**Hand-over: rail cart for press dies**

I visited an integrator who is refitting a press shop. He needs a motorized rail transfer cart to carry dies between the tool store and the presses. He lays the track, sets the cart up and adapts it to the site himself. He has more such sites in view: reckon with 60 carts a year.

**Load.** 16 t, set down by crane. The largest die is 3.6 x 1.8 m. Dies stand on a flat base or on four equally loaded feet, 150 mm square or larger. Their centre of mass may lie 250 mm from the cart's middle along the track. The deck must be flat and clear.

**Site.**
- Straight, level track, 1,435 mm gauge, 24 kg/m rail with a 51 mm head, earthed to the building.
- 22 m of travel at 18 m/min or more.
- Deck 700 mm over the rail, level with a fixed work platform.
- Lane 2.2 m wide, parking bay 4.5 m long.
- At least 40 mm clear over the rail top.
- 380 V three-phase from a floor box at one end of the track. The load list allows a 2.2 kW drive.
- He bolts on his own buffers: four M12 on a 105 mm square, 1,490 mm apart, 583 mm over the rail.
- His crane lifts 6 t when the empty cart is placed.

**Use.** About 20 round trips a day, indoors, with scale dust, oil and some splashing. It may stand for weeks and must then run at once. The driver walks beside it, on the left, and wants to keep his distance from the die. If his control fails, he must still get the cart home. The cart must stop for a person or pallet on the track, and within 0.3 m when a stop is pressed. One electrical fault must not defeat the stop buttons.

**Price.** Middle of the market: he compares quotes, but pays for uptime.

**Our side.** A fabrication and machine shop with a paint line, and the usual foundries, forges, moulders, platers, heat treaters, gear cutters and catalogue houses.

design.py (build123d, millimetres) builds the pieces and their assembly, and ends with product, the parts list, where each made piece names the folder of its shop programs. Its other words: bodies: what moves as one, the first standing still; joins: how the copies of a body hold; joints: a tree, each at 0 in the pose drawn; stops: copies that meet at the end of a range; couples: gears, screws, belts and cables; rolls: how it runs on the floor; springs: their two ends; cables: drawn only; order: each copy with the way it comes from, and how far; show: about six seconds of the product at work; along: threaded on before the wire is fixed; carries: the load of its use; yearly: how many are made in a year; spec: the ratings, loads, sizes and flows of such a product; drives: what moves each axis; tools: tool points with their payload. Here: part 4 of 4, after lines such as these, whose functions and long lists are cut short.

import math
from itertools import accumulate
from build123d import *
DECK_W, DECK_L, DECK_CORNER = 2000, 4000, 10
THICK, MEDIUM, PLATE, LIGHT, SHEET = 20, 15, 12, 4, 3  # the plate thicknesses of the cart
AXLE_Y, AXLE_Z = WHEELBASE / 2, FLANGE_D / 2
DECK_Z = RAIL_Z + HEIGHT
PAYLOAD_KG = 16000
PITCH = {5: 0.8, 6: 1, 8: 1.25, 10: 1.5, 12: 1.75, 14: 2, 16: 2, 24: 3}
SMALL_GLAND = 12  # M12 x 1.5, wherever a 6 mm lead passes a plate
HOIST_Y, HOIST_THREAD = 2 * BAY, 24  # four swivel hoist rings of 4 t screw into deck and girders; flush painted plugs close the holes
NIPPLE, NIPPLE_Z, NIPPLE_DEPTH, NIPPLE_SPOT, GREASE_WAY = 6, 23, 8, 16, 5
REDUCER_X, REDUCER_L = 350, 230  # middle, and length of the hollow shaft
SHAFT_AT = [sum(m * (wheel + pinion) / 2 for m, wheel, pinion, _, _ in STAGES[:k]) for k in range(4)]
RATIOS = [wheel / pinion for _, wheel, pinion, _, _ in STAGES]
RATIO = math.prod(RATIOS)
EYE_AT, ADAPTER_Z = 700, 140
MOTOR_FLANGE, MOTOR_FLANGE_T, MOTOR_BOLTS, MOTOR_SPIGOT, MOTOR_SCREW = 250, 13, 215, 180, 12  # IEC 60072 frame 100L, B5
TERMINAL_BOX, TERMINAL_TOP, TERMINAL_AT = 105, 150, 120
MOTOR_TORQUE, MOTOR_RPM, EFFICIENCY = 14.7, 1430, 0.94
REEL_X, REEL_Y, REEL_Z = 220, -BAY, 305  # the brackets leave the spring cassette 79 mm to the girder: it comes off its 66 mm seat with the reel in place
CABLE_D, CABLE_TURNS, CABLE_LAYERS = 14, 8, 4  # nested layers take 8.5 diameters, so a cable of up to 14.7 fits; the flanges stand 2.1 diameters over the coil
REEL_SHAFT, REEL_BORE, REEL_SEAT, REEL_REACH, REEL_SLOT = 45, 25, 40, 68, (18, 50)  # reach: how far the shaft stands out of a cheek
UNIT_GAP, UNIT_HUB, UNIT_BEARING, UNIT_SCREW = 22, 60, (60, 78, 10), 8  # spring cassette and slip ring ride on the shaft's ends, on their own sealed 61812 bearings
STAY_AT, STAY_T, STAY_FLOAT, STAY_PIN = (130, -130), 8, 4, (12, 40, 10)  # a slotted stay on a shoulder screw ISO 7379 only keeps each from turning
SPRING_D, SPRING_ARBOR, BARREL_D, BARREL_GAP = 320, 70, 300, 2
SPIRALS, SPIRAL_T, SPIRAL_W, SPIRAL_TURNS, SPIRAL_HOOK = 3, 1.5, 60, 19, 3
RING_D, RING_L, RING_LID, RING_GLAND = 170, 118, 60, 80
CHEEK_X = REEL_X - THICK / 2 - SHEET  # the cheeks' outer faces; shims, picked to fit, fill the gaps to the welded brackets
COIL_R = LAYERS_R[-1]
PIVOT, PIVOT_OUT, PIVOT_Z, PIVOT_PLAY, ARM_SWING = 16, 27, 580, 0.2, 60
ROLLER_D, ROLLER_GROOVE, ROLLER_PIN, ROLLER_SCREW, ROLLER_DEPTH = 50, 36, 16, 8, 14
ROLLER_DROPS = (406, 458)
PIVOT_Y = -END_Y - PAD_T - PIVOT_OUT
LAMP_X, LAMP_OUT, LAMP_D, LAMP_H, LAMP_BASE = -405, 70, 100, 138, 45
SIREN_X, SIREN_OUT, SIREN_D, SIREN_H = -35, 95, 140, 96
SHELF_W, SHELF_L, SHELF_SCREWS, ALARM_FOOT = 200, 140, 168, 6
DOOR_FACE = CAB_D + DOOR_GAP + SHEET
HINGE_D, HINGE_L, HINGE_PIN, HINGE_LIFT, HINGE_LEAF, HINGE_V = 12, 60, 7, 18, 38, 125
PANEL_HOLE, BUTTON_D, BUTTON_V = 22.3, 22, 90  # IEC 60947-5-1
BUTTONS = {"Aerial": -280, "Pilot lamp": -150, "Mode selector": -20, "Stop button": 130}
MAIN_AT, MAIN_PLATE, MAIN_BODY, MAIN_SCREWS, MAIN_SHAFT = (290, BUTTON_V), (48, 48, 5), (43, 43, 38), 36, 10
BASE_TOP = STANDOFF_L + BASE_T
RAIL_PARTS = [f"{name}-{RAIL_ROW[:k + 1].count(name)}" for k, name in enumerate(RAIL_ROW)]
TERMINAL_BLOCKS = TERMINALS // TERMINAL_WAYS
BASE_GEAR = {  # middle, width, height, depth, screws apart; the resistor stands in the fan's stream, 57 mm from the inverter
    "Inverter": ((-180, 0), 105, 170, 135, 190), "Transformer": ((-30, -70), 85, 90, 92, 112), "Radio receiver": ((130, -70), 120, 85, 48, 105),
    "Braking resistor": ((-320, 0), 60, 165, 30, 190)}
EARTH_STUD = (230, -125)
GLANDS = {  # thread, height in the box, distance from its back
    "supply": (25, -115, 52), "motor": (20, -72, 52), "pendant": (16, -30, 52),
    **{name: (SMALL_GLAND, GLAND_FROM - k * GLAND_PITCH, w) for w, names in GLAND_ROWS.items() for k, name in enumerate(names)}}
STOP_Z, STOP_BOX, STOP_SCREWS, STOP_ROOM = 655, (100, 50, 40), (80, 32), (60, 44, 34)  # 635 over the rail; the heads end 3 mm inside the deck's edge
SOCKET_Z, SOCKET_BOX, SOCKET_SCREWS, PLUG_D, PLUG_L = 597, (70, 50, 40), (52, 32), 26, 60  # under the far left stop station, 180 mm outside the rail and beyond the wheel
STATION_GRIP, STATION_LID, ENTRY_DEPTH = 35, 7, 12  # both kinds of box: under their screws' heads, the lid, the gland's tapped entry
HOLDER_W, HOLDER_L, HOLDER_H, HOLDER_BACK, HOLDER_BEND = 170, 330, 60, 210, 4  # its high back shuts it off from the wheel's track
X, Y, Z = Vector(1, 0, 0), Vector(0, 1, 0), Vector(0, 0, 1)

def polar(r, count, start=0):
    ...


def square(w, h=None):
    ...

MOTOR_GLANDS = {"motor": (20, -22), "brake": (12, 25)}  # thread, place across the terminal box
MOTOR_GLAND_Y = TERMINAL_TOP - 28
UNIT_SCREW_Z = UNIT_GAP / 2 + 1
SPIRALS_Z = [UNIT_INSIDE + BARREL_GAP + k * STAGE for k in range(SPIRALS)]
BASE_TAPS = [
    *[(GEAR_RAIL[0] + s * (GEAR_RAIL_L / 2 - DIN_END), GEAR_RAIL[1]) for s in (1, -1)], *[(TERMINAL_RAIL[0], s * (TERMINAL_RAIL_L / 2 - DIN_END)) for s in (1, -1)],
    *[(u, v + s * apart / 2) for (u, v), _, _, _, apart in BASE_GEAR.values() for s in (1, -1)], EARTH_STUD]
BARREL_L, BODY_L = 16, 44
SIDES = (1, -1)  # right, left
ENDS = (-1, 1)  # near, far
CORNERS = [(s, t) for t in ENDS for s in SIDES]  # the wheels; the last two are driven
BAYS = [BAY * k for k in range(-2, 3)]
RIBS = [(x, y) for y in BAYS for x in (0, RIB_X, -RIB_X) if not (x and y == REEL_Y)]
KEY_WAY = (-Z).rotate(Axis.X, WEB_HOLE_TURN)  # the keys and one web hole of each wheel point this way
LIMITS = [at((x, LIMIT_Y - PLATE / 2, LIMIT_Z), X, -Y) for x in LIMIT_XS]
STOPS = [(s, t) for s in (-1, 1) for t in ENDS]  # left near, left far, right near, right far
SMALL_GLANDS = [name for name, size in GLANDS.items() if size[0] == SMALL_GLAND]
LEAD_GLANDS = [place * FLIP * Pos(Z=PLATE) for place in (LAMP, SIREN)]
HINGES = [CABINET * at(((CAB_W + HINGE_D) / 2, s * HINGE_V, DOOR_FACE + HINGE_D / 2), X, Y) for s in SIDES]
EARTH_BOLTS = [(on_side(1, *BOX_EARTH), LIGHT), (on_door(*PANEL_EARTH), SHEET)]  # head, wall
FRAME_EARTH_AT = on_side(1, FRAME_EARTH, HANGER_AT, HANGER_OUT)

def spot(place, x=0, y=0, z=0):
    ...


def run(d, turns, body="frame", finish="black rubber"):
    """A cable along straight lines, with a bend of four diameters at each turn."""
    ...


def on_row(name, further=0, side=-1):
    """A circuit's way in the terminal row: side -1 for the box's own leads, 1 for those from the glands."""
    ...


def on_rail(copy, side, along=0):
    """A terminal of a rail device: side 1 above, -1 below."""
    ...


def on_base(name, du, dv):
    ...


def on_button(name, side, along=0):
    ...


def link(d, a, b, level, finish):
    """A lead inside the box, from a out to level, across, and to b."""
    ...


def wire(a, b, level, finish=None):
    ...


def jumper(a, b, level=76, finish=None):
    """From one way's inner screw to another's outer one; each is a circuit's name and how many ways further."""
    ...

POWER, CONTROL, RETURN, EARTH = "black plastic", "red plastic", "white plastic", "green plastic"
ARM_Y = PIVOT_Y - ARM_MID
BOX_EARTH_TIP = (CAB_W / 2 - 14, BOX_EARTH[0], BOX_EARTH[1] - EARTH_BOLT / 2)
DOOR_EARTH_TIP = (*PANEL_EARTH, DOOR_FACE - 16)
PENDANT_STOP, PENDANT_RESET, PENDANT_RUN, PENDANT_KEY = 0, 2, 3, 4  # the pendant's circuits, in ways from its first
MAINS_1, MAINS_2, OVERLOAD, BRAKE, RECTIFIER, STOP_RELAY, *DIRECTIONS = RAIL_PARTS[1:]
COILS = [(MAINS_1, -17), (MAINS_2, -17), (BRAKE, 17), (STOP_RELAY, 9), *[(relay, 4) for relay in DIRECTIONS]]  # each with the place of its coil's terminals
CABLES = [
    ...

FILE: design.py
    wire(on_row("36 V", 1), on_rail(STOP_RELAY, -1), 112), wire(on_row("36 V", 1), on_button("Mode selector", 1, -4), 176),
    *[wire(on_row("0 V", 1), on_rail(copy, -1, along), 120 + 4 * k, RETURN) for k, (copy, along) in enumerate(COILS)],
    wire(on_row("0 V", 1), on_button("Pilot lamp", -1), 190, RETURN),
    # emergency stop
    link(4, on_rail(STOP_RELAY, -1, -9), on_row("far stop"), 116, CONTROL), jumper(("far stop", 1), ("near stop", 0)),
    jumper(("near stop", 1), ("far right stop", 0)), jumper(("far right stop", 1), ("near right stop", 0)),
    link(4, on_row("near right stop", 1), on_button("Stop button", 1), 170, CONTROL), link(4, on_button("Stop button", -1), on_row("pendant", PENDANT_STOP), 180, CONTROL),
    link(4, on_row("pendant", PENDANT_STOP + 1), on_base("Radio receiver", 45, 25), 106, CONTROL), link(4, on_base("Radio receiver", 30, 25), on_rail(STOP_RELAY, 1, -9), 124, CONTROL),
    *[wire(on_rail(STOP_RELAY, 1), on_rail(copy, 1, along), 142 + 4 * k) for k, (copy, along) in enumerate(COILS[:2])],
    wire(on_rail(MAINS_1, 1, -17), on_button("Pilot lamp", 1), 186),
    # fault chain
    jumper(("36 V", 1), ("near final", 0), 96), jumper(("near final", 0), ("far final", 0)), wire(on_row("far final"), on_rail(OVERLOAD, 1, 17), 130),
    wire(on_rail(OVERLOAD, -1, 17), on_base("Braking resistor", 10, 65), 170), wire(on_base("Braking resistor", -10, 65), on_base("Inverter", -40, 70), 174),
    wire(on_base("Inverter", -30, 70), on_rail(STOP_RELAY, 1, 9), 200),
    # reset, through the three mirror contacts
    wire(on_row("pendant", PENDANT_RESET), on_button("Mode selector", -1, 4), 166), wire(on_button("Mode selector", 1), on_rail(MAINS_1, -1, 17), 156),
    wire(on_rail(MAINS_1, 1, 17), on_rail(MAINS_2, -1, 17), 126), wire(on_rail(MAINS_2, 1, 17), on_rail(BRAKE, -1, 6), 122), wire(on_rail(BRAKE, 1, 6), on_rail(STOP_RELAY, -1, -9), 118),
    # travel: from pendant and receiver to the selector, then for each end through sensors and working limit to its relay and the inverter; and its back-off bridge
    link(4, on_row("pendant", PENDANT_RUN), on_button("Mode selector", -1), 184, CONTROL), link(5, on_base("Radio receiver", -45, 25), on_button("Mode selector", -1, -4), 150, CONTROL),
    *[lead for k, (end, relay) in enumerate(zip(("near", "far"), DIRECTIONS)) for lead in (
        wire(on_button("Mode selector", 1, 4), on_row(f"{end} left sensor"), 158 + 4 * k),
        jumper((f"{end} left sensor", 0), (f"{end} right sensor", 0)), jumper((f"{end} right sensor", 0), (f"{end} limit", 0), 102),
        wire(on_row(f"{end} limit"), on_rail(relay, 1, 4), 108 + 4 * k), wire(on_rail(relay, 1, -4), on_base("Inverter", 20 + 10 * k, 70), 190 + 4 * k),
        wire(on_row(f"{end} final"), on_rail(relay, -1, -4), 114 + 4 * k), wire(on_rail(relay, 1, -4), on_row("pendant", PENDANT_KEY + k), 134 + 4 * k))],
    # lamp, siren and aerial
    wire(on_row("36 V"), on_base("Inverter", -10, 70), 202), wire(on_base("Inverter", 0, 70), on_row("lamp"), 206), jumper(("lamp", 0), ("siren", 0)),
    *[jumper(("0 V", 1), (name, 0), 82, RETURN) for name in ("lamp", "siren")],
    link(3, (BUTTONS["Aerial"], BUTTON_V, DOOR_FACE - BARREL_L), on_base("Radio receiver", 0, -30), 208, POWER),
    # earth
    link(4, on_row("earth"), (*EARTH_STUD, BASE_TOP + 5), 85, EARTH),
    link(4, on_row("earth", 1), BOX_EARTH_TIP, 172, EARTH),
    link(4, on_row("earth", 1), DOOR_EARTH_TIP, 215, EARTH),
    run(5, [spot(EARTH_BOLTS[0][0], z=4), spot(EARTH_BOLTS[0][0], z=44), spot(FRAME_EARTH_AT, z=30), spot(FRAME_EARTH_AT, z=4)], finish=EARTH),
]


# ================================================================ product
def named(piece, *numbers):
    """Copies by name: named("Wheel", 4) are all four, named("Wheel", 1, 2) those from 1 to 2."""
    first, last = numbers if len(numbers) == 2 else (1, numbers[0] if numbers else 1)
    return [f"{piece}-{k}" for k in range(first, last + 1)]


def nth(piece, k, each):
    """The copies that belong to corner or side k, counted from 0."""
    return named(piece, k * each + 1, (k + 1) * each)


def made(material, finish, *names, **more):
    return {name: {"folder": name.lower().replace(" ", "_"), "material": material, "finish": finish, **more} for name in names}


def bought(name, material, finish, grams, **more):
    return {"bought": name, "material": material, "finish": finish, "grams": grams, **more}


def thread(d, start, end, male=False, pitch=None):
    return {"male": male, "d": d, "pitch": pitch or PITCH[d], "from": list(start), "to": list(end)}


def entry(box, d):
    """A gland's thread in the end of a station's box."""
    return thread(d, (box[0] / 2, 0, box[2] / 2), (box[0] / 2 - ENTRY_DEPTH, 0, box[2] / 2), pitch=1.5)


def put(names, way=None, travel=None, **more):
    step = {"put": [names] if isinstance(names, str) else list(names), **more}
    return step | ({"from": [round(v, 4) for v in way], "travel": travel} if way else {})


def group(name, *steps):
    return {"group": name, "steps": list(steps)}


def welds(firsts, seconds):
    return [[a, b, "weld"] for a in firsts for b in seconds]


def hinge(name, place, on="frame", **more):
    return {"name": name, "type": "hinge", "on": on, "moves": name, "at": list(place), "axis": [-1, 0, 0], **more}


S235, S355, YELLOW, GREY = "mild steel S235", "structural steel S355", "#f2d000 paint", "light grey paint"
GEARBOX = "shaft-mounted three-stage gearbox reducer 112:1, 2500 N m, bore 120, for a 100L B5 motor"
BRAKE_MOTOR = "IEC induction motor 100L B5, 2.2 kW, 1430 rpm, 380 V, IP55, with 20 N m spring brake"
GEAR_STEEL = "hardened steel 16MnCr5, carburised to 60 HRC and ground"
AXLE_BEARING = "spherical roller bearing 22216, 80 x 140 x 33"
REEL_BEARING = "flanged bearing unit UCF208, shaft 40, bolts 102 apart"
SPRING_MOTOR = "spiral spring cassette for cable reels, three springs in series, wound clockwise seen from its closed end, 15 to 29 N m over 22 turns, bore 40"
SLIP_RING = "slip ring unit, 4 rings, 25 A 500 V, IP55, on its own bearings, bore 40"
SENSOR = "photoelectric obstacle sensor, 1 m, 24 to 240 V, relay output, IP67, with moulded-in lead"
STOP_STATION = "enclosed emergency stop station, 40 mm head, twist release, 2 NC with positive opening, IP65"
BEACON = "flashing warning lamp 36 V 5 W"
BARREL = [thread(BUTTON_D, (0, 0, 0), (0, 0, -BARREL_L), True, 1.5)]
ADAPTER_TAPS = [thread(MOTOR_SCREW, (SHAFT_AT[3] + x, y, ADAPTER_Z), (SHAFT_AT[3] + x, y, ADAPTER_Z - 22)) for x, y in polar(MOTOR_BOLTS / 2, 4, 45)]
HUB_TAP = thread(UNIT_SCREW, (-UNIT_HUB / 2, 0, UNIT_SCREW_Z), (-REEL_SEAT / 2, 0, UNIT_SCREW_Z))
TERMINAL_FACE = TERMINAL_AT + TERMINAL_BOX / 2

PIECES = {
    **made(S235, YELLOW, "Deck", "End plate", "Side channel", "Corner channel", "Buffer pad", "Deck rib", "End rib", "Cable tray", "Cross tray", "Reel bracket", "Torque lug", "Torque link"),
    **made(S235, YELLOW, "Arm pad", "Arm lug", "Arm bar", "Arm tube", "Alarm shelf", "Limit bracket", "Box hanger", "Reel cheek", "Near conduit", "Far conduit", "Pendant holder"),
    **made(S355, YELLOW, "Girder top", "Girder web", "Girder bottom", "Deep diaphragm", "Shallow diaphragm", "Cross member", "Bolster", "Side beam"),
    **made(S355, YELLOW, "Seat plate", "Seat web", "Seat end", "Seat gusset"),
    **made(S235, "zinc steel", "Seat shim", "Reel shim", "Keeper plate", "Roller pin"),
    **made("alloy steel 42CrMo4", "steel", "Wheel", inside="#e0302a paint"),
    **made("alloy steel 42CrMo4", "steel", "Idle axle", "Drive axle"),  # from bar that is sold quenched and tempered
    **made("steel C45", "steel", "Collar"),
    **made("cast steel", "black paint", "Bearing box"),
    **made("cast iron", "black paint", "Bearing cap"),
    **made("rubber NBR", "black rubber", "Cap gasket"),
    **made("foam", "black rubber", "Door gasket"),  # closed-cell EPDM with a self-adhesive back
    **made(S235, "#c8281e paint", "Drum core", "Drum flange", "Reel shaft"),
    **made("acetal (POM)", "white plastic", "Guide roller"),
    **made("steel DC01", GREY, "Box shell", "Gland side", "Socket side", "Box front", "Box panel"),
    **made(S235, "zinc steel", "Mounting plate"),
    "Hoist plug": bought("slotted screw plug M24 x 20, headless", "steel", YELLOW, 70, threads=[thread(HOIST_THREAD, (0, 0, 0), (0, 0, -THICK), True)]),
    "Axle key": bought("parallel key DIN6885 A 28 x 16 x 100, steel C45", "steel C45", "bright steel", 331),
    "Reducer key": bought("parallel key DIN6885 A 32 x 18 x 110, steel C45", "steel C45", "bright steel", 466),
    "Reel key": bought("parallel key DIN6885 A 12 x 8 x 50, steel C45", "steel C45", "bright steel", 36),
    "Axle seal": bought("rotary shaft seal 90 x 110 x 12, type A, nbr", "rubber", "black rubber", 83),
    "Axle bearing outer": bought(AXLE_BEARING, "bearing steel 100Cr6", "bright steel", 850),
    "Axle bearing inner": bought(AXLE_BEARING, "bearing steel 100Cr6", "bright steel", 1200),
    "Grease nipple": bought("grease nipple M6, DIN 71412 A, straight", "zinc steel", "zinc steel", 3, threads=[thread(NIPPLE, (0, 0, 0), (0, 0, -5.5), True)]),
    "Reducer upper case": bought(GEARBOX, "cast iron", "#2a5ca8 paint", 41000, threads=ADAPTER_TAPS[:2]),
    "Reducer lower case": bought(GEARBOX, "cast iron", "#2a5ca8 paint", 42000, threads=ADAPTER_TAPS[2:]),
    "Reducer output shaft": bought(GEARBOX, GEAR_STEEL, "steel", 38000),
    "Reducer slow shaft": bought(GEARBOX, GEAR_STEEL, "steel", 14400),
    "Reducer fast shaft": bought(GEARBOX, GEAR_STEEL, "steel", 6600),
    "Reducer input shaft": bought(GEARBOX, GEAR_STEEL, "steel", 1800),
    "Reducer output bearing": bought(GEARBOX, "bearing steel 100Cr6", "bright steel", 3150),
    "Reducer slow bearing": bought(GEARBOX, "bearing steel 100Cr6", "bright steel", 370),
    "Reducer fast bearing": bought(GEARBOX, "bearing steel 100Cr6", "bright steel", 200),
    "Reducer input bearing": bought(GEARBOX, "bearing steel 100Cr6", "bright steel", 240),
    "Reducer output seal": bought(GEARBOX, "rubber", "black rubber", 150),
    "Reducer input seal": bought(GEARBOX, "rubber", "black rubber", 25),
    "Motor housing": bought(BRAKE_MOTOR, "aluminium", "#2a5ca8 paint", 7500, threads=[
        thread(d, (x, MOTOR_GLAND_Y, TERMINAL_FACE), (x, MOTOR_GLAND_Y, TERMINAL_FACE - 12), pitch=1.5) for d, x in MOTOR_GLANDS.values()]),
    "Motor stator": bought(BRAKE_MOTOR, "copper", "copper", 12000),
    "Motor rotor": bought(BRAKE_MOTOR, "steel C45", "steel", 8200),
    "Motor bearing": bought(BRAKE_MOTOR, "bearing steel 100Cr6", "bright steel", 200),
    "Brake disc": bought(BRAKE_MOTOR, "aluminium", "dark brown paint", 255),
    "Brake plate": bought(BRAKE_MOTOR, S235, "steel", 590),
    "Brake coil": bought(BRAKE_MOTOR, S235, "zinc steel", 2500),
    "Motor fan": bought(BRAKE_MOTOR, "PA6-GF30", "black plastic", 160),
    "Motor cowl": bought(BRAKE_MOTOR, "steel DC01", "#2a5ca8 paint", 1100),
    "Rubber bush": bought("rubber-metal bush 16 x 40 x 30, with steel sleeves", "steel", "black rubber", 130),
    "Wound cable": bought("reeling cable 4G2.5 with aramid strain core, 750 V, 14 mm, 38 m", "rubber", "black rubber", 10700),
    "Cable clip": bought("rubber-lined P-clip DIN 3016 for a 14 mm cable, band 12", "steel", "zinc steel", 8),
    "Reel bearing housing": bought(REEL_BEARING, "cast iron", "green paint", 1280),
    "Reel bearing outer": bought(REEL_BEARING, "bearing steel 100Cr6 with rubber seals", "bright steel", 341),
    "Reel bearing inner": bought(REEL_BEARING, "bearing steel 100Cr6", "bright steel", 280),
    "Spring case": bought(SPRING_MOTOR, "steel DC01", "#c8281e paint", 12000),
    "Spring arbor": bought(SPRING_MOTOR, "steel C45", "steel", 5100, threads=[HUB_TAP]),
    "Spring barrel": bought(SPRING_MOTOR, "steel DC01", "zinc steel", 4000),
    "Cassette bearing": bought(SPRING_MOTOR, "bearing steel 100Cr6 with rubber seals", "bright steel", 110),
    "Spiral spring": bought(SPRING_MOTOR, "spring steel", "blackened steel", 7930),
    "Slip ring housing": bought(SLIP_RING, "aluminium", GREY, 1700, threads=[thread(25, (0, RING_D / 2 + 4, RING_GLAND), (0, RING_D / 2 - 8, RING_GLAND), pitch=1.5)]),
    "Slip ring rotor": bought(SLIP_RING, "brass", "brass", 2400, threads=[HUB_TAP]),
    "Slip ring lid": bought(SLIP_RING, "aluminium", GREY, 450),
    "Slip ring bearing": bought(SLIP_RING, "bearing steel 100Cr6 with rubber seals", "bright steel", 110),
    "Stay pin": bought("shoulder screw ISO 7379, 12 x 40, M10", "steel", "blackened steel", 60, threads=[thread(STAY_PIN[2], (0, 0, 0), (0, 0, -16), True)]),
    "Slip ring brushes": bought(SLIP_RING, "bakelite", "black plastic", 200),
    "Sensor housing": bought(SENSOR, "ABS", "#e0302a plastic", 140),
    "Sensor optics": bought(SENSOR, "PC", "black plastic", 10),
    "Lamp base": bought(BEACON, "ABS", "black plastic", 260),
    "Lamp lens": bought(BEACON, "PC", "#a01820 plastic", 120),
    "Siren": bought("alarm siren 36 V 10 W, 105 dB", "ABS", "#cfd0dc plastic", 550),
    "Limit switch": bought("roller lever limit switch EN 50041, 1 NC with positive opening, IP66, with moulded-in lead", "zinc", "dark grey paint", 320),
    "Box fan": bought("axial cabinet fan 120 x 120 x 25, 36 V 6 W, 50 m3/h through its filters", "PBT-GF30", "black plastic", 160),
    "Air filter": bought("louvred cabinet filter with mat and gasket, IP54, for a 120 fan", "ABS", "light grey plastic", 110),
    "Hinge pin": bought("weld-on lift-off hinge 12 x 60, the half with the pin", S235, GREY, 55),
    "Hinge eye": bought("weld-on lift-off hinge 12 x 60, the half with the eye", S235, GREY, 45),
    "Main switch": bought("load-break switch 3-pole 25 A 500 V, for door mounting", "PA6", "black plastic", 110, threads=[
        thread(4, (*p, 0), (*p, -12), pitch=0.7) for p in square(MAIN_SCREWS)]),
    "Main switch knob": bought("padlockable knob with front plate 48 x 48, IP65", "PA6", "red plastic", 30),
    "Top-hat rail": bought("top-hat rail IEC 60715, 35 x 7.5, 280 long", "galvanised steel DX51D", "zinc steel", 100),
    "Gear rail": bought("top-hat rail IEC 60715, 35 x 7.5, 360 long", "galvanised steel DX51D", "zinc steel", 130),
    "Breaker": bought("circuit breaker 3-pole C16, 400 V, rail clip", "PA6", "white plastic", 340),
    "Contactor": bought("contactor 3-pole 12 A AC-3, with NC mirror contact, coil 36 V, rail clip", "PA6", "dark grey plastic", 350),
    "Brake contactor": bought("contactor 3-pole 9 A AC-3, 1 A DC-13 at 220 V on two poles, with NO and NC mirror contacts, coil 36 V with suppressor, rail clip", "PA6", "dark grey plastic", 320),
    "Direction relay": bought("force-guided relay 2 NO 2 NC, 6 A, coil 36 V, on a socket with rail clip", "PA6", "grey plastic", 70),
    "Overload relay": bought("thermal overload relay 4 to 6 A, rail clip", "PA6", "dark grey plastic", 200),
    "Stop relay": bought("safety relay, 2 channels with cross-fault detection, monitored reset and feedback loop, 3 NO, supply 24 to 240 V, rail clip", "PA6", "yellow plastic", 180),
    "Brake rectifier": bought("brake rectifier 380 V AC to 170 V DC, 1 A, fused, with varistor, rail clip", "PA6", "black plastic", 120),
    "Terminal block": bought("double-deck terminal block 6 x 2 x 4 mm2, 32 A 500 V, rail clip", "PA6", "grey plastic", 110),
    "End clamp": bought("screwed end clamp for terminals, rail clip", "PA6", "grey plastic", 12),
    "Inverter": bought("frequency inverter 380 V 2.2 kW, 5.8 A, 150% for 60 s, with brake chopper, and brake, run and fault relays", "PC-ABS V0", "dark grey plastic", 1900),
    "Braking resistor": bought("braking resistor 250 ohm 200 W, aluminium housed, with NC thermal switch", "aluminium", "aluminium", 500),
    "Transformer": bought("control transformer 380 V to 36 V, 100 VA, fused", "electrical steel M400-50A", "blackened steel", 2300),
    "Radio receiver": bought("radio control receiver 36 V, 4 relays and 2 monitored stop relays", "ABS", "orange plastic", 420),
    "Pilot lamp": bought("pilot lamp 22 mm, 36 V 1 W", "PC", "green plastic", 18, threads=BARREL),
    "Mode selector": bought("selector switch 22 mm, pendant, off, radio, 6 contacts", "PA6", "black plastic", 25, threads=BARREL),
    "Stop button": bought("emergency stop button 22 mm, 40 mm head, twist release, 2 NC with positive opening, IP65", "PA6", "red plastic", 45, threads=BARREL),
    "Stop box": bought(STOP_STATION, "PC", "yellow plastic", 120, threads=[entry(STOP_BOX, SMALL_GLAND)]),
    "Stop head": bought(STOP_STATION, "PA6", "red plastic", 45),
    "Pendant socket": bought("keyed circular connector, 12 poles, wall socket with screw-locked plug, IP65", "aluminium", GREY, 260, threads=[entry(SOCKET_BOX, GLANDS["pendant"][0])]),
    "Aerial": bought("puck aerial 433 MHz, 22 mm foot", "TPE", "black plastic", 40, threads=BARREL),
    "Ring nut": bought("panel nut M22 x 1.5", "brass", "chrome", 12, threads=[thread(BUTTON_D, (0, 0, 0), (0, 0, 6), pitch=1.5)]),
    "Supply gland": bought("nylon gland with dome nut, M25 x 1.5 for a tapped hole, grips 9 to 17 mm", "PA6", "light grey plastic", 24, threads=[thread(25, (0, 0, 0), (0, 0, -8), True, 1.5)]),
    "Motor gland": bought("nylon gland with dome nut, M20 x 1.5 for a tapped hole, grips 7 to 13 mm", "PA6", "light grey plastic", 13, threads=[thread(20, (0, 0, 0), (0, 0, -8), True, 1.5)]),
    "Pendant gland": bought("nylon gland with dome nut, M16 x 1.5 for a tapped hole, grips 5 to 10 mm", "PA6", "light grey plastic", 9, threads=[thread(16, (0, 0, 0), (0, 0, -8), True, 1.5)]),
    "Small gland": bought("nylon gland with dome nut, M12 x 1.5 for a tapped hole, grips 3.5 to 7 mm", "PA6", "light grey plastic", 5, threads=[thread(12, (0, 0, 0), (0, 0, -8), True, 1.5)]),
    "Pendant": bought("pendant control 36 V with spiral lead: stop with 2 NC, interlocked forward and reverse, reset, spring-return key", "ABS", "orange plastic", 850),
    "Radio handset": bought("radio handset: forward, reverse, start and a latching stop, with its cells", "ABS", "yellow plastic", 220),
    "Seat bolt": {"bought": "ISO4017 M24x90", "finish": "blackened steel"},
    "Seat washer": {"bought": "ISO7089 M24", "finish": YELLOW},
    "Seat nut": {"bought": "ISO7040 M24", "finish": YELLOW},
    "Cap screw": {"bought": "ISO10642 M10x30", "finish": "black paint"},
    "Roller screw": {"bought": "ISO7380 M8x20", "finish": "zinc steel"},
    "Pivot bolt": {"bought": "ISO4017 M16x130", "finish": "blackened steel"},
    **{name: {"bought": size} for name, size in {
        "Collar screw": "ISO4026 M12x20", "Keeper screw": "ISO4017 M10x30", "Motor bolt": "ISO4017 M12x35", "Motor washer": "ISO7089 M12", "Torque bolt": "ISO4017 M16x80",
        "Lock nut": "ISO7040 M16", "Reel bolt": "ISO4017 M16x40", "Reel bearing bolt": "ISO4017 M14x35", "Reel set screw": "ISO4026 M8x10",
        "Clip screw": "ISO7380 M5x8", "Station screw": "ISO4762 M5x45", "Sensor screw": "ISO4762 M5x10", "Alarm screw": "ISO4762 M6x16",
        "Limit screw": "ISO4762 M5x50", "Hanger bolt": "ISO4017 M10x35", "Hanger washer": "ISO7089 M10", "Hanger nut": "ISO7040 M10",
        "Standoff": "STANDOFF M6x16", "Clinch nut": "CLINCH M5", "Plate screw": "ISO7380 M6x12", "Gear screw": "ISO7380 M5x8", "Panel screw": "ISO4762 M5x16",
        "Fan screw": "ISO7380 M4x40", "Filter screw": "ISO7380 M4x16", "Fan nut": "ISO10511 M4", "Switch screw": "ISO7380 M4x16",
        "Earth screw": "ISO4762 M5x8", "Earth bolt": "ISO4017 M6x16", "Earth nut": "ISO7040 M6"}.items()},
}

AXLES = ["Idle axle-1", "Drive axle-1"]
CHANNELS = [[f"Side channel-{k}", f"Corner channel-{k}", f"Corner channel-{k + 2}"] for k in (1, 2)]
CONDUIT_COPIES = ["Near conduit-1", "Far conduit-1"]
REDUCER_PARTS = [copy for name, piece in PIECES.items() if piece["bought" if "bought" in piece else "folder"] == GEARBOX
                 for copy in named(name, 2 if name.endswith(("bearing", "output seal")) else 1)]
MOTOR_PARTS = [copy for name, piece in PIECES.items() if piece.get("bought") == BRAKE_MOTOR for copy in named(name, 2 if name == "Motor bearing" else 1)]
SPRING_PARTS = ["Spring case-1", "Spring arbor-1", *named("Spiral spring", SPIRALS), *named("Spring barrel", SPIRALS - 1), *named("Cassette bearing", 2)]
SLIP_RING_PARTS = ["Slip ring housing-1", "Slip ring rotor-1", "Slip ring brushes-1", "Slip ring lid-1", *named("Slip ring bearing", 2)]
TERMINAL_PARTS = named("Terminal block", TERMINAL_BLOCKS) + named("End clamp", 2)
LEAD_GLAND_COPIES = named("Small gland", len(SMALL_GLANDS) + 2, len(SMALL_GLANDS) + 1 + len(LEAD_GLANDS))
STOP_GLAND_COPIES = [f"Small gland-{len(SMALL_GLANDS) + len(LEAD_GLANDS) + 2 + k}" for k in range(len(STOPS))]


def wheelset(j):
    """What turns with the near (0) or far (1) axle."""
    return [AXLES[j], *nth("Axle key", j, 2), *nth("Wheel", j, 2), *nth("Axle bearing inner", j, 2), *nth("Keeper plate", j, 2), *nth("Keeper screw", j, 6)]


def girder_welds(j):
    top, webs, bottom = nth("Girder top", j, 1), nth("Girder web", j, 2), nth("Girder bottom", j, 1)
    diaphragms, bolsters = nth("Deep diaphragm", j, 4) + nth("Shallow diaphragm", j, 2), nth("Bolster", j, 6)
    return [*welds(top, webs + diaphragms + ["Deck-1"]), *welds(webs, bottom), *welds(webs[:1], diaphragms + named("Cross member", 6)),
            *welds(webs[1:], bolsters), *welds(nth("Side beam", j, 1), bolsters + ["Deck-1"])]


def seat_welds(k):
    plate, web, ends, gussets = nth("Seat plate", k, 1), nth("Seat web", k, 1), nth("Seat end", k, 2), nth("Seat gusset", k, 2)
    return [*welds(plate, web + ends + gussets), *welds(web, ends + gussets), *welds([f"Side beam-{k % 2 + 1}"], web + ends + gussets)]


# The wound cable is held by its two clips and ten dead turns, and the reel's shaft by its bearings' own grub screws; no join says this
JOINS = [  # welds are MAG: butts along the girders' corners, fillets elsewhere
    *[join for j in range(2) for join in girder_welds(j)],
    *[join for k in range(4) for join in seat_welds(k)],
    *welds(["Deck-1"], named("Cross member", 6) + named("Bolster", 12) + named("Deck rib", len(RIBS)) + named("End rib", 6)),
    *welds(["Deck-1"], named("End plate", 2) + CHANNELS[0] + CHANNELS[1] + named("Reel bracket", 2) + ["Torque lug-1"]),
    *welds(["Side beam-2"], named("Box hanger", 2) + CONDUIT_COPIES + ["Pendant holder-1"]),
    *[[f"Deck rib-{k + 1}", f"Cross member-{BAYS.index(y) + n}", "weld"] for k, (_, y) in enumerate(RIBS) for n in (1, 2)],
    *welds(named("Reel bracket", 2), named("Cross member", 2, 3)),
    *[join for j in range(2) for join in welds([f"Cross member-{5 * j + 1}", f"Cross tray-{j + 1}"], nth("End rib", j, 3))],
    *[join for j in range(2) for join in welds(nth("End plate", j, 1), nth("End rib", j, 3) + nth("Buffer pad", j, 2) + named("Side beam", 2) + nth("Corner channel", j, 2) + named("Girder web", 4))],
    *[join for j in range(2) for join in welds(nth("Cable tray", j, 1), nth("Cross member", j, 3))], ["Limit bracket-1", "Cross member-4", "weld"],
    *welds(["End plate-1"], named("Alarm shelf", 2) + ["Arm pad-1"]), *welds(["Arm pad-1"], named("Arm lug", 2)),
    *welds(["Arm tube-1"], named("Arm bar", 2)),
    *welds(named("Drum flange", 2), ["Reel shaft-1", "Drum core-1"]),
    *welds(["Box shell-1", "Box front-1"], ["Gland side-1", "Socket side-1"]), ["Box front-1", "Box shell-1", "weld"],
    *welds(["Gland side-1"], named("Hinge pin", 2)), *welds(["Box panel-1"], named("Hinge eye", 2)), ["Door gasket-1", "Box front-1", "glue"],
    *[[AXLES[k // 2], f"{part}-{k + 1}", "press"] for k in range(4) for part in ("Wheel", "Axle bearing inner")],
    *[[f"Axle seal-{k}", f"Bearing box-{k}", "press"] for k in range(1, 5)],
    ["Rubber bush-1", "Reducer lower case-1", "press"], ["Rubber bush-2", "Torque lug-1", "press"],
    *[[part, "Gear rail-1", "snap"] for part in RAIL_PARTS], *[[part, "Top-hat rail-1", "snap"] for part in TERMINAL_PARTS],
    *[[part, "Box shell-1", "press"] for part in named("Standoff", 4)], *[[part, "Box front-1", "press"] for part in named("Clinch nut", 2)],
    ["Pendant-1", "Pendant holder-1", "rests"], ["Radio handset-1", "Pendant holder-1", "rests"],
]


def girder_steps(j):
    s = SIDES[j]
    return group(
        f"girder {j + 1}", put(nth("Girder top", j, 1)), put(nth("Girder web", j, 2)[0], -s * X, 50),
        put(nth("Deep diaphragm", j, 4) + nth("Shallow diaphragm", j, 2), s * X, 150), put(nth("Girder web", j, 2)[1], s * X, 50), put(nth("Girder bottom", j, 1), -Z, 260))


def seat_steps(k):
    ends = [put(end, way * CORNERS[k][0] * Y, 50) for end, way in zip(nth("Seat end", k, 2), ENDS)]
    return group(f"seat {k + 1}", put(nth("Seat plate", k, 1)), put(nth("Seat web", k, 1), Z, 50), *ends, put(nth("Seat gusset", k, 2), Z, 120))


def wheel_steps(k):
    out = CORNERS[k][0] * X
    return [
        put(f"Axle key-{k + 1}", KEY_WAY, 30), put(f"Wheel-{k + 1}", out, 230),
        group(f"box {k + 1}", put(f"Bearing box-{k + 1}"), put(f"Axle seal-{k + 1}", out, 100), put(f"Grease nipple-{k + 1}", -Z, 20),
              put([f"Axle bearing outer-{k + 1}", f"Axle bearing inner-{k + 1}"], out, 60)),
        put(f"@box {k + 1}", out, 100),  # pressed on by the bearing's inner ring, up to the journal's shoulder
        put(f"Keeper plate-{k + 1}", out, 30), put(nth("Keeper screw", k, 3), out, 40),
        put(f"Cap gasket-{k + 1}", out, 20), put(f"Bearing cap-{k + 1}", out, 30), put(nth("Cap screw", k, 6), out, 50)]


def reel_side_steps(j):
    out = SIDES[j] * X
    return [
        group(f"cheek {j + 1}", put(f"Reel cheek-{j + 1}"), put([f"Reel bearing {part}-{j + 1}" for part in ("housing", "outer", "inner")], -out, 20), put(nth("Reel bearing bolt", j, 4), -out, 70)),
        put(f"@cheek {j + 1}", out, 150), put(f"Reel key-{j + 1}", Z, 20)]


def reel_unit_steps(j):
    """Spring cassette or slip ring: from below, and onto the shaft's end. The cassette goes on last, with the reel in place, as it does at a change."""
    out = SIDES[j] * X
    return [put((SPRING_PARTS, SLIP_RING_PARTS)[j], path=[[SIDES[j] * (REEL_REACH + 4), 0, 0], [0, 0, -500]]), put(f"Reel set screw-{j + 1}", -Z, 200), put(f"Stay pin-{j + 1}", out, 260)]


def station_steps(k, parts, gland, s, t):
    """A stop station or the pendant's socket gets its gland, and is screwed to the side beam."""
    return [group(f"station {k + 1}", put(parts), put(gland, s * t * Y, 30)), put(f"@station {k + 1}", s * X, 90), put(nth("Station screw", k, 2), s * X, 90)]


ORDER = [
    put("Deck-1"),  # the frame is welded lying on its deck
    girder_steps(0), put("@girder 1", -Z, 50), put(named("Cross member", 6), path=[[-30, 0, 0], [0, 0, -450]]), girder_steps(1), put("@girder 2", path=[[-30, 0, 0], [0, 0, -450]]),
    put(named("Deck rib", len(RIBS)) + named("Reel bracket", 2) + named("End rib", 6), -Z, 450),
    *[step for j, s in enumerate(SIDES) for step in (
        put(nth("Bolster", j, 6), s * X, 350), put(nth("Side beam", j, 1), s * X, 200))],
    put(CONDUIT_COPIES, -X, 80), *[put(copies, s * X, 80) for copies, s in zip(CHANNELS, SIDES)],
    *[seat_steps(k) for k in range(4)], *[put(f"@seat {k + 1}", -Z, 250) for k in range(4)],
    put([*named("Cable tray", 2), "Limit bracket-1", "Torque lug-1", *named("Cross tray", 2), *named("Box hanger", 2), "Pendant holder-1"], -Z, 450),
    *[step for j, t in enumerate(ENDS) for step in (put(nth("End plate", j, 1), t * Y, 50), put(nth("Buffer pad", j, 2), t * Y, 50))],
    put(named("Alarm shelf", 2), -Z, 300), put("Arm pad-1", -Y, 50), put(named("Arm lug", 2), -Y, 50),
    put(named("Hoist plug", 4), Z, 30), put("Rubber bush-2", path=[[60, 0, 0], [0, 0, -350]]),
    group("idle wheelset", put(AXLES[0]), *wheel_steps(0), *wheel_steps(1)),

    group("drive wheelset", put(AXLES[1]), put("Collar-1", X, 720), put("Collar screw-1", -KEY_WAY, 40), put("Reducer key-1", KEY_WAY, 30),
          put(REDUCER_PARTS, X, 720), put("Collar-2", X, 450), put("Collar screw-2", -KEY_WAY, 40), *wheel_steps(2), *wheel_steps(3),
          put("Rubber bush-1", X, 150), put(MOTOR_PARTS, -X, 150),
          *[put(f"Motor washer-{k + 1}", path=[[-10, 0, 0], [0, -round(x), round(y)]]) for k, (x, y) in enumerate(polar(MOTOR_FLANGE, 4, 45))], put(named("Motor bolt", 4), -X, 400),
          put(["Motor gland-2", f"Small gland-{len(SMALL_GLANDS) + 1}"], -X, 300)),
    put(named("Seat shim", 4), -Z, 150), put("@idle wheelset", -Z, 350), put("@drive wheelset", -Z, 350), put(named("Seat bolt", 8), -Z, 380),
    *[put(nth(part, k, 2), path=[[0, 0, lift], [s * 130, 0, 0]]) for part, lift in (("Seat washer", 41), ("Seat nut", 37)) for k, (s, _) in enumerate(CORNERS)],
    put("Torque link-1", path=[[20, 0, 0], [0, 0, -600]]), put("Torque link-2", path=[[-20, 0, 0], [0, 0, -600]]),
    put("Torque bolt-1", path=[[-90, 0, 0], [0, 0, -300]]), put("Torque bolt-2", path=[[-90, 0, 0], [0, 0, -550]]),
    put("Lock nut-1", path=[[40, 0, 0], [0, 0, -300]]), put("Lock nut-2", path=[[40, 0, 0], [0, 0, -600]]),
    group("reel", put("Reel shaft-1"), put("Drum flange-1", X, 300), put("Drum core-1", -X, 380), put("Drum flange-2", -X, 300), put("Wound cable-1", in_place="wound"),
          put(named("Cable clip", 2), -X, 300), put(named("Clip screw", 2), -X, 300),
          *reel_side_steps(0), *reel_side_steps(1), *reel_unit_steps(1), put("Supply gland-2", Z, 200), put("Reel shim-1", X, 20), put("Reel shim-2", -X, 20)),
    put("@reel", -Z, 300), *[put(f"Reel bolt-{k + 1}", path=[[s * 50, 0, 0], [0, s * t * 85, 0], [0, 0, -550]]) for k, (s, t) in enumerate(square(2))],
    *reel_unit_steps(0),
    group("arm", put("Arm tube-1"), put("Arm bar-1", X, 20), put("Arm bar-2", -X, 20),
          *[step for k in (1, 2) for step in (group(f"roller {k}", put(f"Roller pin-{k}"), put(f"Guide roller-{k}", X, 70)), put(f"@roller {k}", -Y, 80))],
          put(named("Roller screw", 2), X, 30), put(named("Roller screw", 3, 4), -X, 30)),
    put("@arm", -Y, 80), put("Pivot bolt-1", X, 140), put("Lock nut-3", -X, 40),
    *[put([f"Sensor housing-{k + 1}", f"Sensor optics-{k + 1}"], path=[[0, -t * 170, 0], [0, 0, -700]]) for k, (_, t) in enumerate(CORNERS)],
    *[put(nth("Sensor screw", j, 4), path=[[0, -t * 170, 0], [0, 0, -700]]) for j, t in enumerate(ENDS)],
    *[put(copy, path=[[0, 0, 15], [0, SHELF_L + 30 - out, 0], [0, 0, -600]]) for copy, out in zip(LEAD_GLAND_COPIES, (LAMP_OUT, SIREN_OUT))],
    put(["Lamp base-1", "Lamp lens-1"], -Z, 100), put("Siren-1", -Z, 100), put(named("Alarm screw", 4), -Z, 150),
    put(named("Limit switch", len(LIMITS)), -Y, 30), put(named("Limit screw", 2 * len(LIMITS)), -Y, 60),
    *[step for k, (s, t) in enumerate(STOPS) for step in station_steps(k, [f"Stop box-{k + 1}", f"Stop head-{k + 1}"], STOP_GLAND_COPIES[k], s, t)],
    *station_steps(len(STOPS), "Pendant socket-1", "Pendant gland-2", -1, 1),
    group("switchgear", put("Mounting plate-1"), put(["Gear rail-1", "Top-hat rail-1"], -X, 20), put([f"{name}-1" for name in BASE_GEAR], -X, 20),
          put(named("Gear screw", len(BASE_TAPS) - 1) + ["Earth screw-1"], -X, 160), put(RAIL_PARTS, -X, 150)),
    group("panel", put("Box panel-1"), put(named("Hinge eye", 2), -X, 20), put([f"{name}-1" for name in BUTTONS], -X, 50), put(named("Ring nut", len(BUTTONS)), X, 50),
          put("Earth bolt-2", -X, 30), put("Earth nut-2", X, 50), put("Main switch-1", X, 30), put("Main switch knob-1", -X, 30), put(named("Switch screw", 4), -X, 50)),
    group("control box", put("Box shell-1"), put(named("Standoff", 4), X, 30), put("Gland side-1", -Y, 20), put("Socket side-1", Y, 20),
          group("rim", put("Box front-1"), put(named("Clinch nut", 2), X, 20)), put("@rim", -X, 20), put(named("Hinge pin", 2), -Y, 20),
          put("Air filter-1", Y, 200), put("Air filter-2", -Y, 30), put("Box fan-1", path=[[0, -30, 0], [0, 0, -10], [-280, 0, 0]]),
          put(named("Fan screw", 4), Y, 200), put(named("Filter screw", 4) + ["Earth bolt-1"], -Y, 50),
          put(named("Fan nut", 4), path=[[0, -30, 0], [-280, 0, 0]]), put(named("Fan nut", 5, 8) + ["Earth nut-1"], path=[[0, 40, 0], [-280, 0, 0]]),
          put(["Supply gland-1", "Motor gland-1", "Pendant gland-1", *named("Small gland", len(SMALL_GLANDS))], -Y, 30),
          put("@switchgear", -X, 270), put(named("Plate screw", 4), -X, 270), put("Door gasket-1", -X, 30)),
    put("@control box", -Z, 300), put(named("Hanger washer", 4), -X, 200),
    *[step for j, s in enumerate(SIDES) for step in (put(nth("Hanger bolt", j, 2), -s * Y, 40), put(nth("Hanger nut", j, 2), path=[[0, s * 45, 0], [0, 0, -20], [-200, 0, 0]]))],
    put("Earth bolt-3", -Y, 30), *[put(copy, -X, 300) for copy in TERMINAL_PARTS],
    put("@panel", turn={"at": list(spot(HINGES[0])), "axis": [0, 0, 1], "angle": 90}, path=[[0, 0, HINGE_LIFT + 4], [-100, 0, 0]]), put(named("Panel screw", 2), -X, 70),
    *[put(copy, path=[[0, 0, HOLDER_H], [-2 * HOLDER_W, 0, 0]]) for copy in ("Radio handset-1", "Pendant-1")],
]

TRIP = 1200
AXLE_TURN, REEL_TURN, ROLLER_TURN = [round(math.degrees(TRIP / r)) for r in (AXLE_Z, COIL_R, (ROLLER_GROOVE + CABLE_D) / 2)]
REEL_TURNS = 22  # pays out 25.2 m
SPRING_CHAIN = ["reel", "first barrel", "second barrel", "frame"]  # each spring is hooked in two neighbours
REEL_SHARES = {body: (SPIRALS - k) / SPIRALS for k, body in enumerate(SPRING_CHAIN[:-1])}
RATED_TORQUE = round(MOTOR_TORQUE * RATIO * EFFICIENCY, -1)

product = {
    "name": "Cable-reel rail transfer cart, 16 t",
    "yearly": 60,
    "pieces": PIECES,
    "bodies": {
        "frame": ["Deck-1"],
        "drive axle": [*wheelset(1), "Reducer key-1", *named("Collar", 2), *named("Collar screw", 2), "Reducer output shaft-1"],
        "idle axle": wheelset(0),
        "slow shaft": ["Reducer slow shaft-1"],
        "fast shaft": ["Reducer fast shaft-1"],
        "motor rotor": ["Reducer input shaft-1", "Motor rotor-1", "Brake disc-1", "Motor fan-1"],
        "reel": ["Reel shaft-1", "Drum core-1", *named("Drum flange", 2), "Wound cable-1", *named("Cable clip", 2), *named("Clip screw", 2), *named("Reel bearing inner", 2),
                 *named("Reel key", 2), *named("Reel set screw", 2), "Spring arbor-1", "Slip ring rotor-1"],
        "first barrel": ["Spring barrel-1"],
        "second barrel": ["Spring barrel-2"],
        "guide arm": [*named("Arm bar", 2), "Arm tube-1", *named("Roller pin", 2), *named("Roller screw", 4)],
        "upper roller": ["Guide roller-1"],
        "lower roller": ["Guide roller-2"],
    },
    "joins": JOINS,
    "joints": [
        hinge("drive axle", (0, AXLE_Y, AXLE_Z)),
        hinge("idle axle", (0, -AXLE_Y, AXLE_Z)),
        *[hinge(name, (REDUCER_X, AXLE_Y - x, AXLE_Z)) for name, x in zip(("slow shaft", "fast shaft", "motor rotor"), SHAFT_AT[1:])],
        *[hinge(body, (0, REEL_Y, REEL_Z), range=[0, round(360 * REEL_TURNS * share)], holds_by="load") for body, share in REEL_SHARES.items()],  # the cable's pull winds the springs
        hinge("guide arm", (0, PIVOT_Y, PIVOT_Z), range=[0, ARM_SWING], holds_by="hand"),  # it hangs plumb, and is lifted to thread the cable
        *[hinge(name, (0, ARM_Y, PIVOT_Z - drop), "guide arm") for name, drop in zip(("upper roller", "lower roller"), ROLLER_DROPS)],
    ],
    "stops": [{"joint": "guide arm", "at": angle, "between": ["Arm bar-1", "Arm pad-1"]} for angle in (0, ARM_SWING)],
    "springs": [{"copy": f"Spiral spring-{k + 1}", "from": [SPRING_CHAIN[k], [CHEEK_X + z + SPIRAL_W / 2, REEL_Y, REEL_Z - SPRING_ARBOR / 2]],
                 "to": [SPRING_CHAIN[k + 1], [CHEEK_X + z + SPIRAL_W / 2, REEL_Y, REEL_Z - BARREL_D / 2]]} for k, z in enumerate(SPIRALS_Z)],
    "couples": [
        {"follows": "slow shaft", "drive": "drive axle", "ratio": -RATIOS[0], "between": ["Reducer slow shaft-1", "Reducer output shaft-1"]},
        {"follows": "fast shaft", "drive": "slow shaft", "ratio": -RATIOS[1], "between": ["Reducer fast shaft-1", "Reducer slow shaft-1"]},
        {"follows": "motor rotor", "drive": "fast shaft", "ratio": -RATIOS[2], "between": ["Reducer input shaft-1", "Reducer fast shaft-1"]},
    ],
    "drives": [{"joint": "drive axle", "by": ["Motor stator-1", "Motor rotor-1"], "rated": RATED_TORQUE, "peak": 1.5 * RATED_TORQUE, "speed": round(6 * MOTOR_RPM / RATIO, 1), "brake": True}],
    "rolls": {"along": [0, 1, 0], "wheels": [["drive axle" if t > 0 else "idle axle", f"Wheel-{k + 1}"] for k, (_, t) in enumerate(CORNERS)], "driven_by": "drive axle"},
    "tools": [{"on": "Deck-1", "at": [0, 0, DECK_Z], "payload_kg": PAYLOAD_KG}],
    "carries": [{"on": ["Deck-1"], "newtons": round(9.81 * PAYLOAD_KG)}],  # spread over the deck by a die's base or its four feet
    "cables": CABLES,
    "order": ORDER,
    "show": [
        {"move": {"drive axle": AXLE_TURN, **{body: round(REEL_TURN * share) for body, share in REEL_SHARES.items()}, "upper roller": ROLLER_TURN, "lower roller": -ROLLER_TURN}, "seconds": 3},
        {"move": {"drive axle": 0, **dict.fromkeys(REEL_SHARES, 0), "upper roller": 0, "lower roller": 0}, "seconds": 3},
        {"move": {"guide arm": 35}, "seconds": 0.8},
        {"move": {"guide arm": 0}, "seconds": 0.8},
    ],
    "spec": {"size": [DECK_W, None, DECK_Z], "grams": 5200000, "volts": 380, "watts": 2200},
}
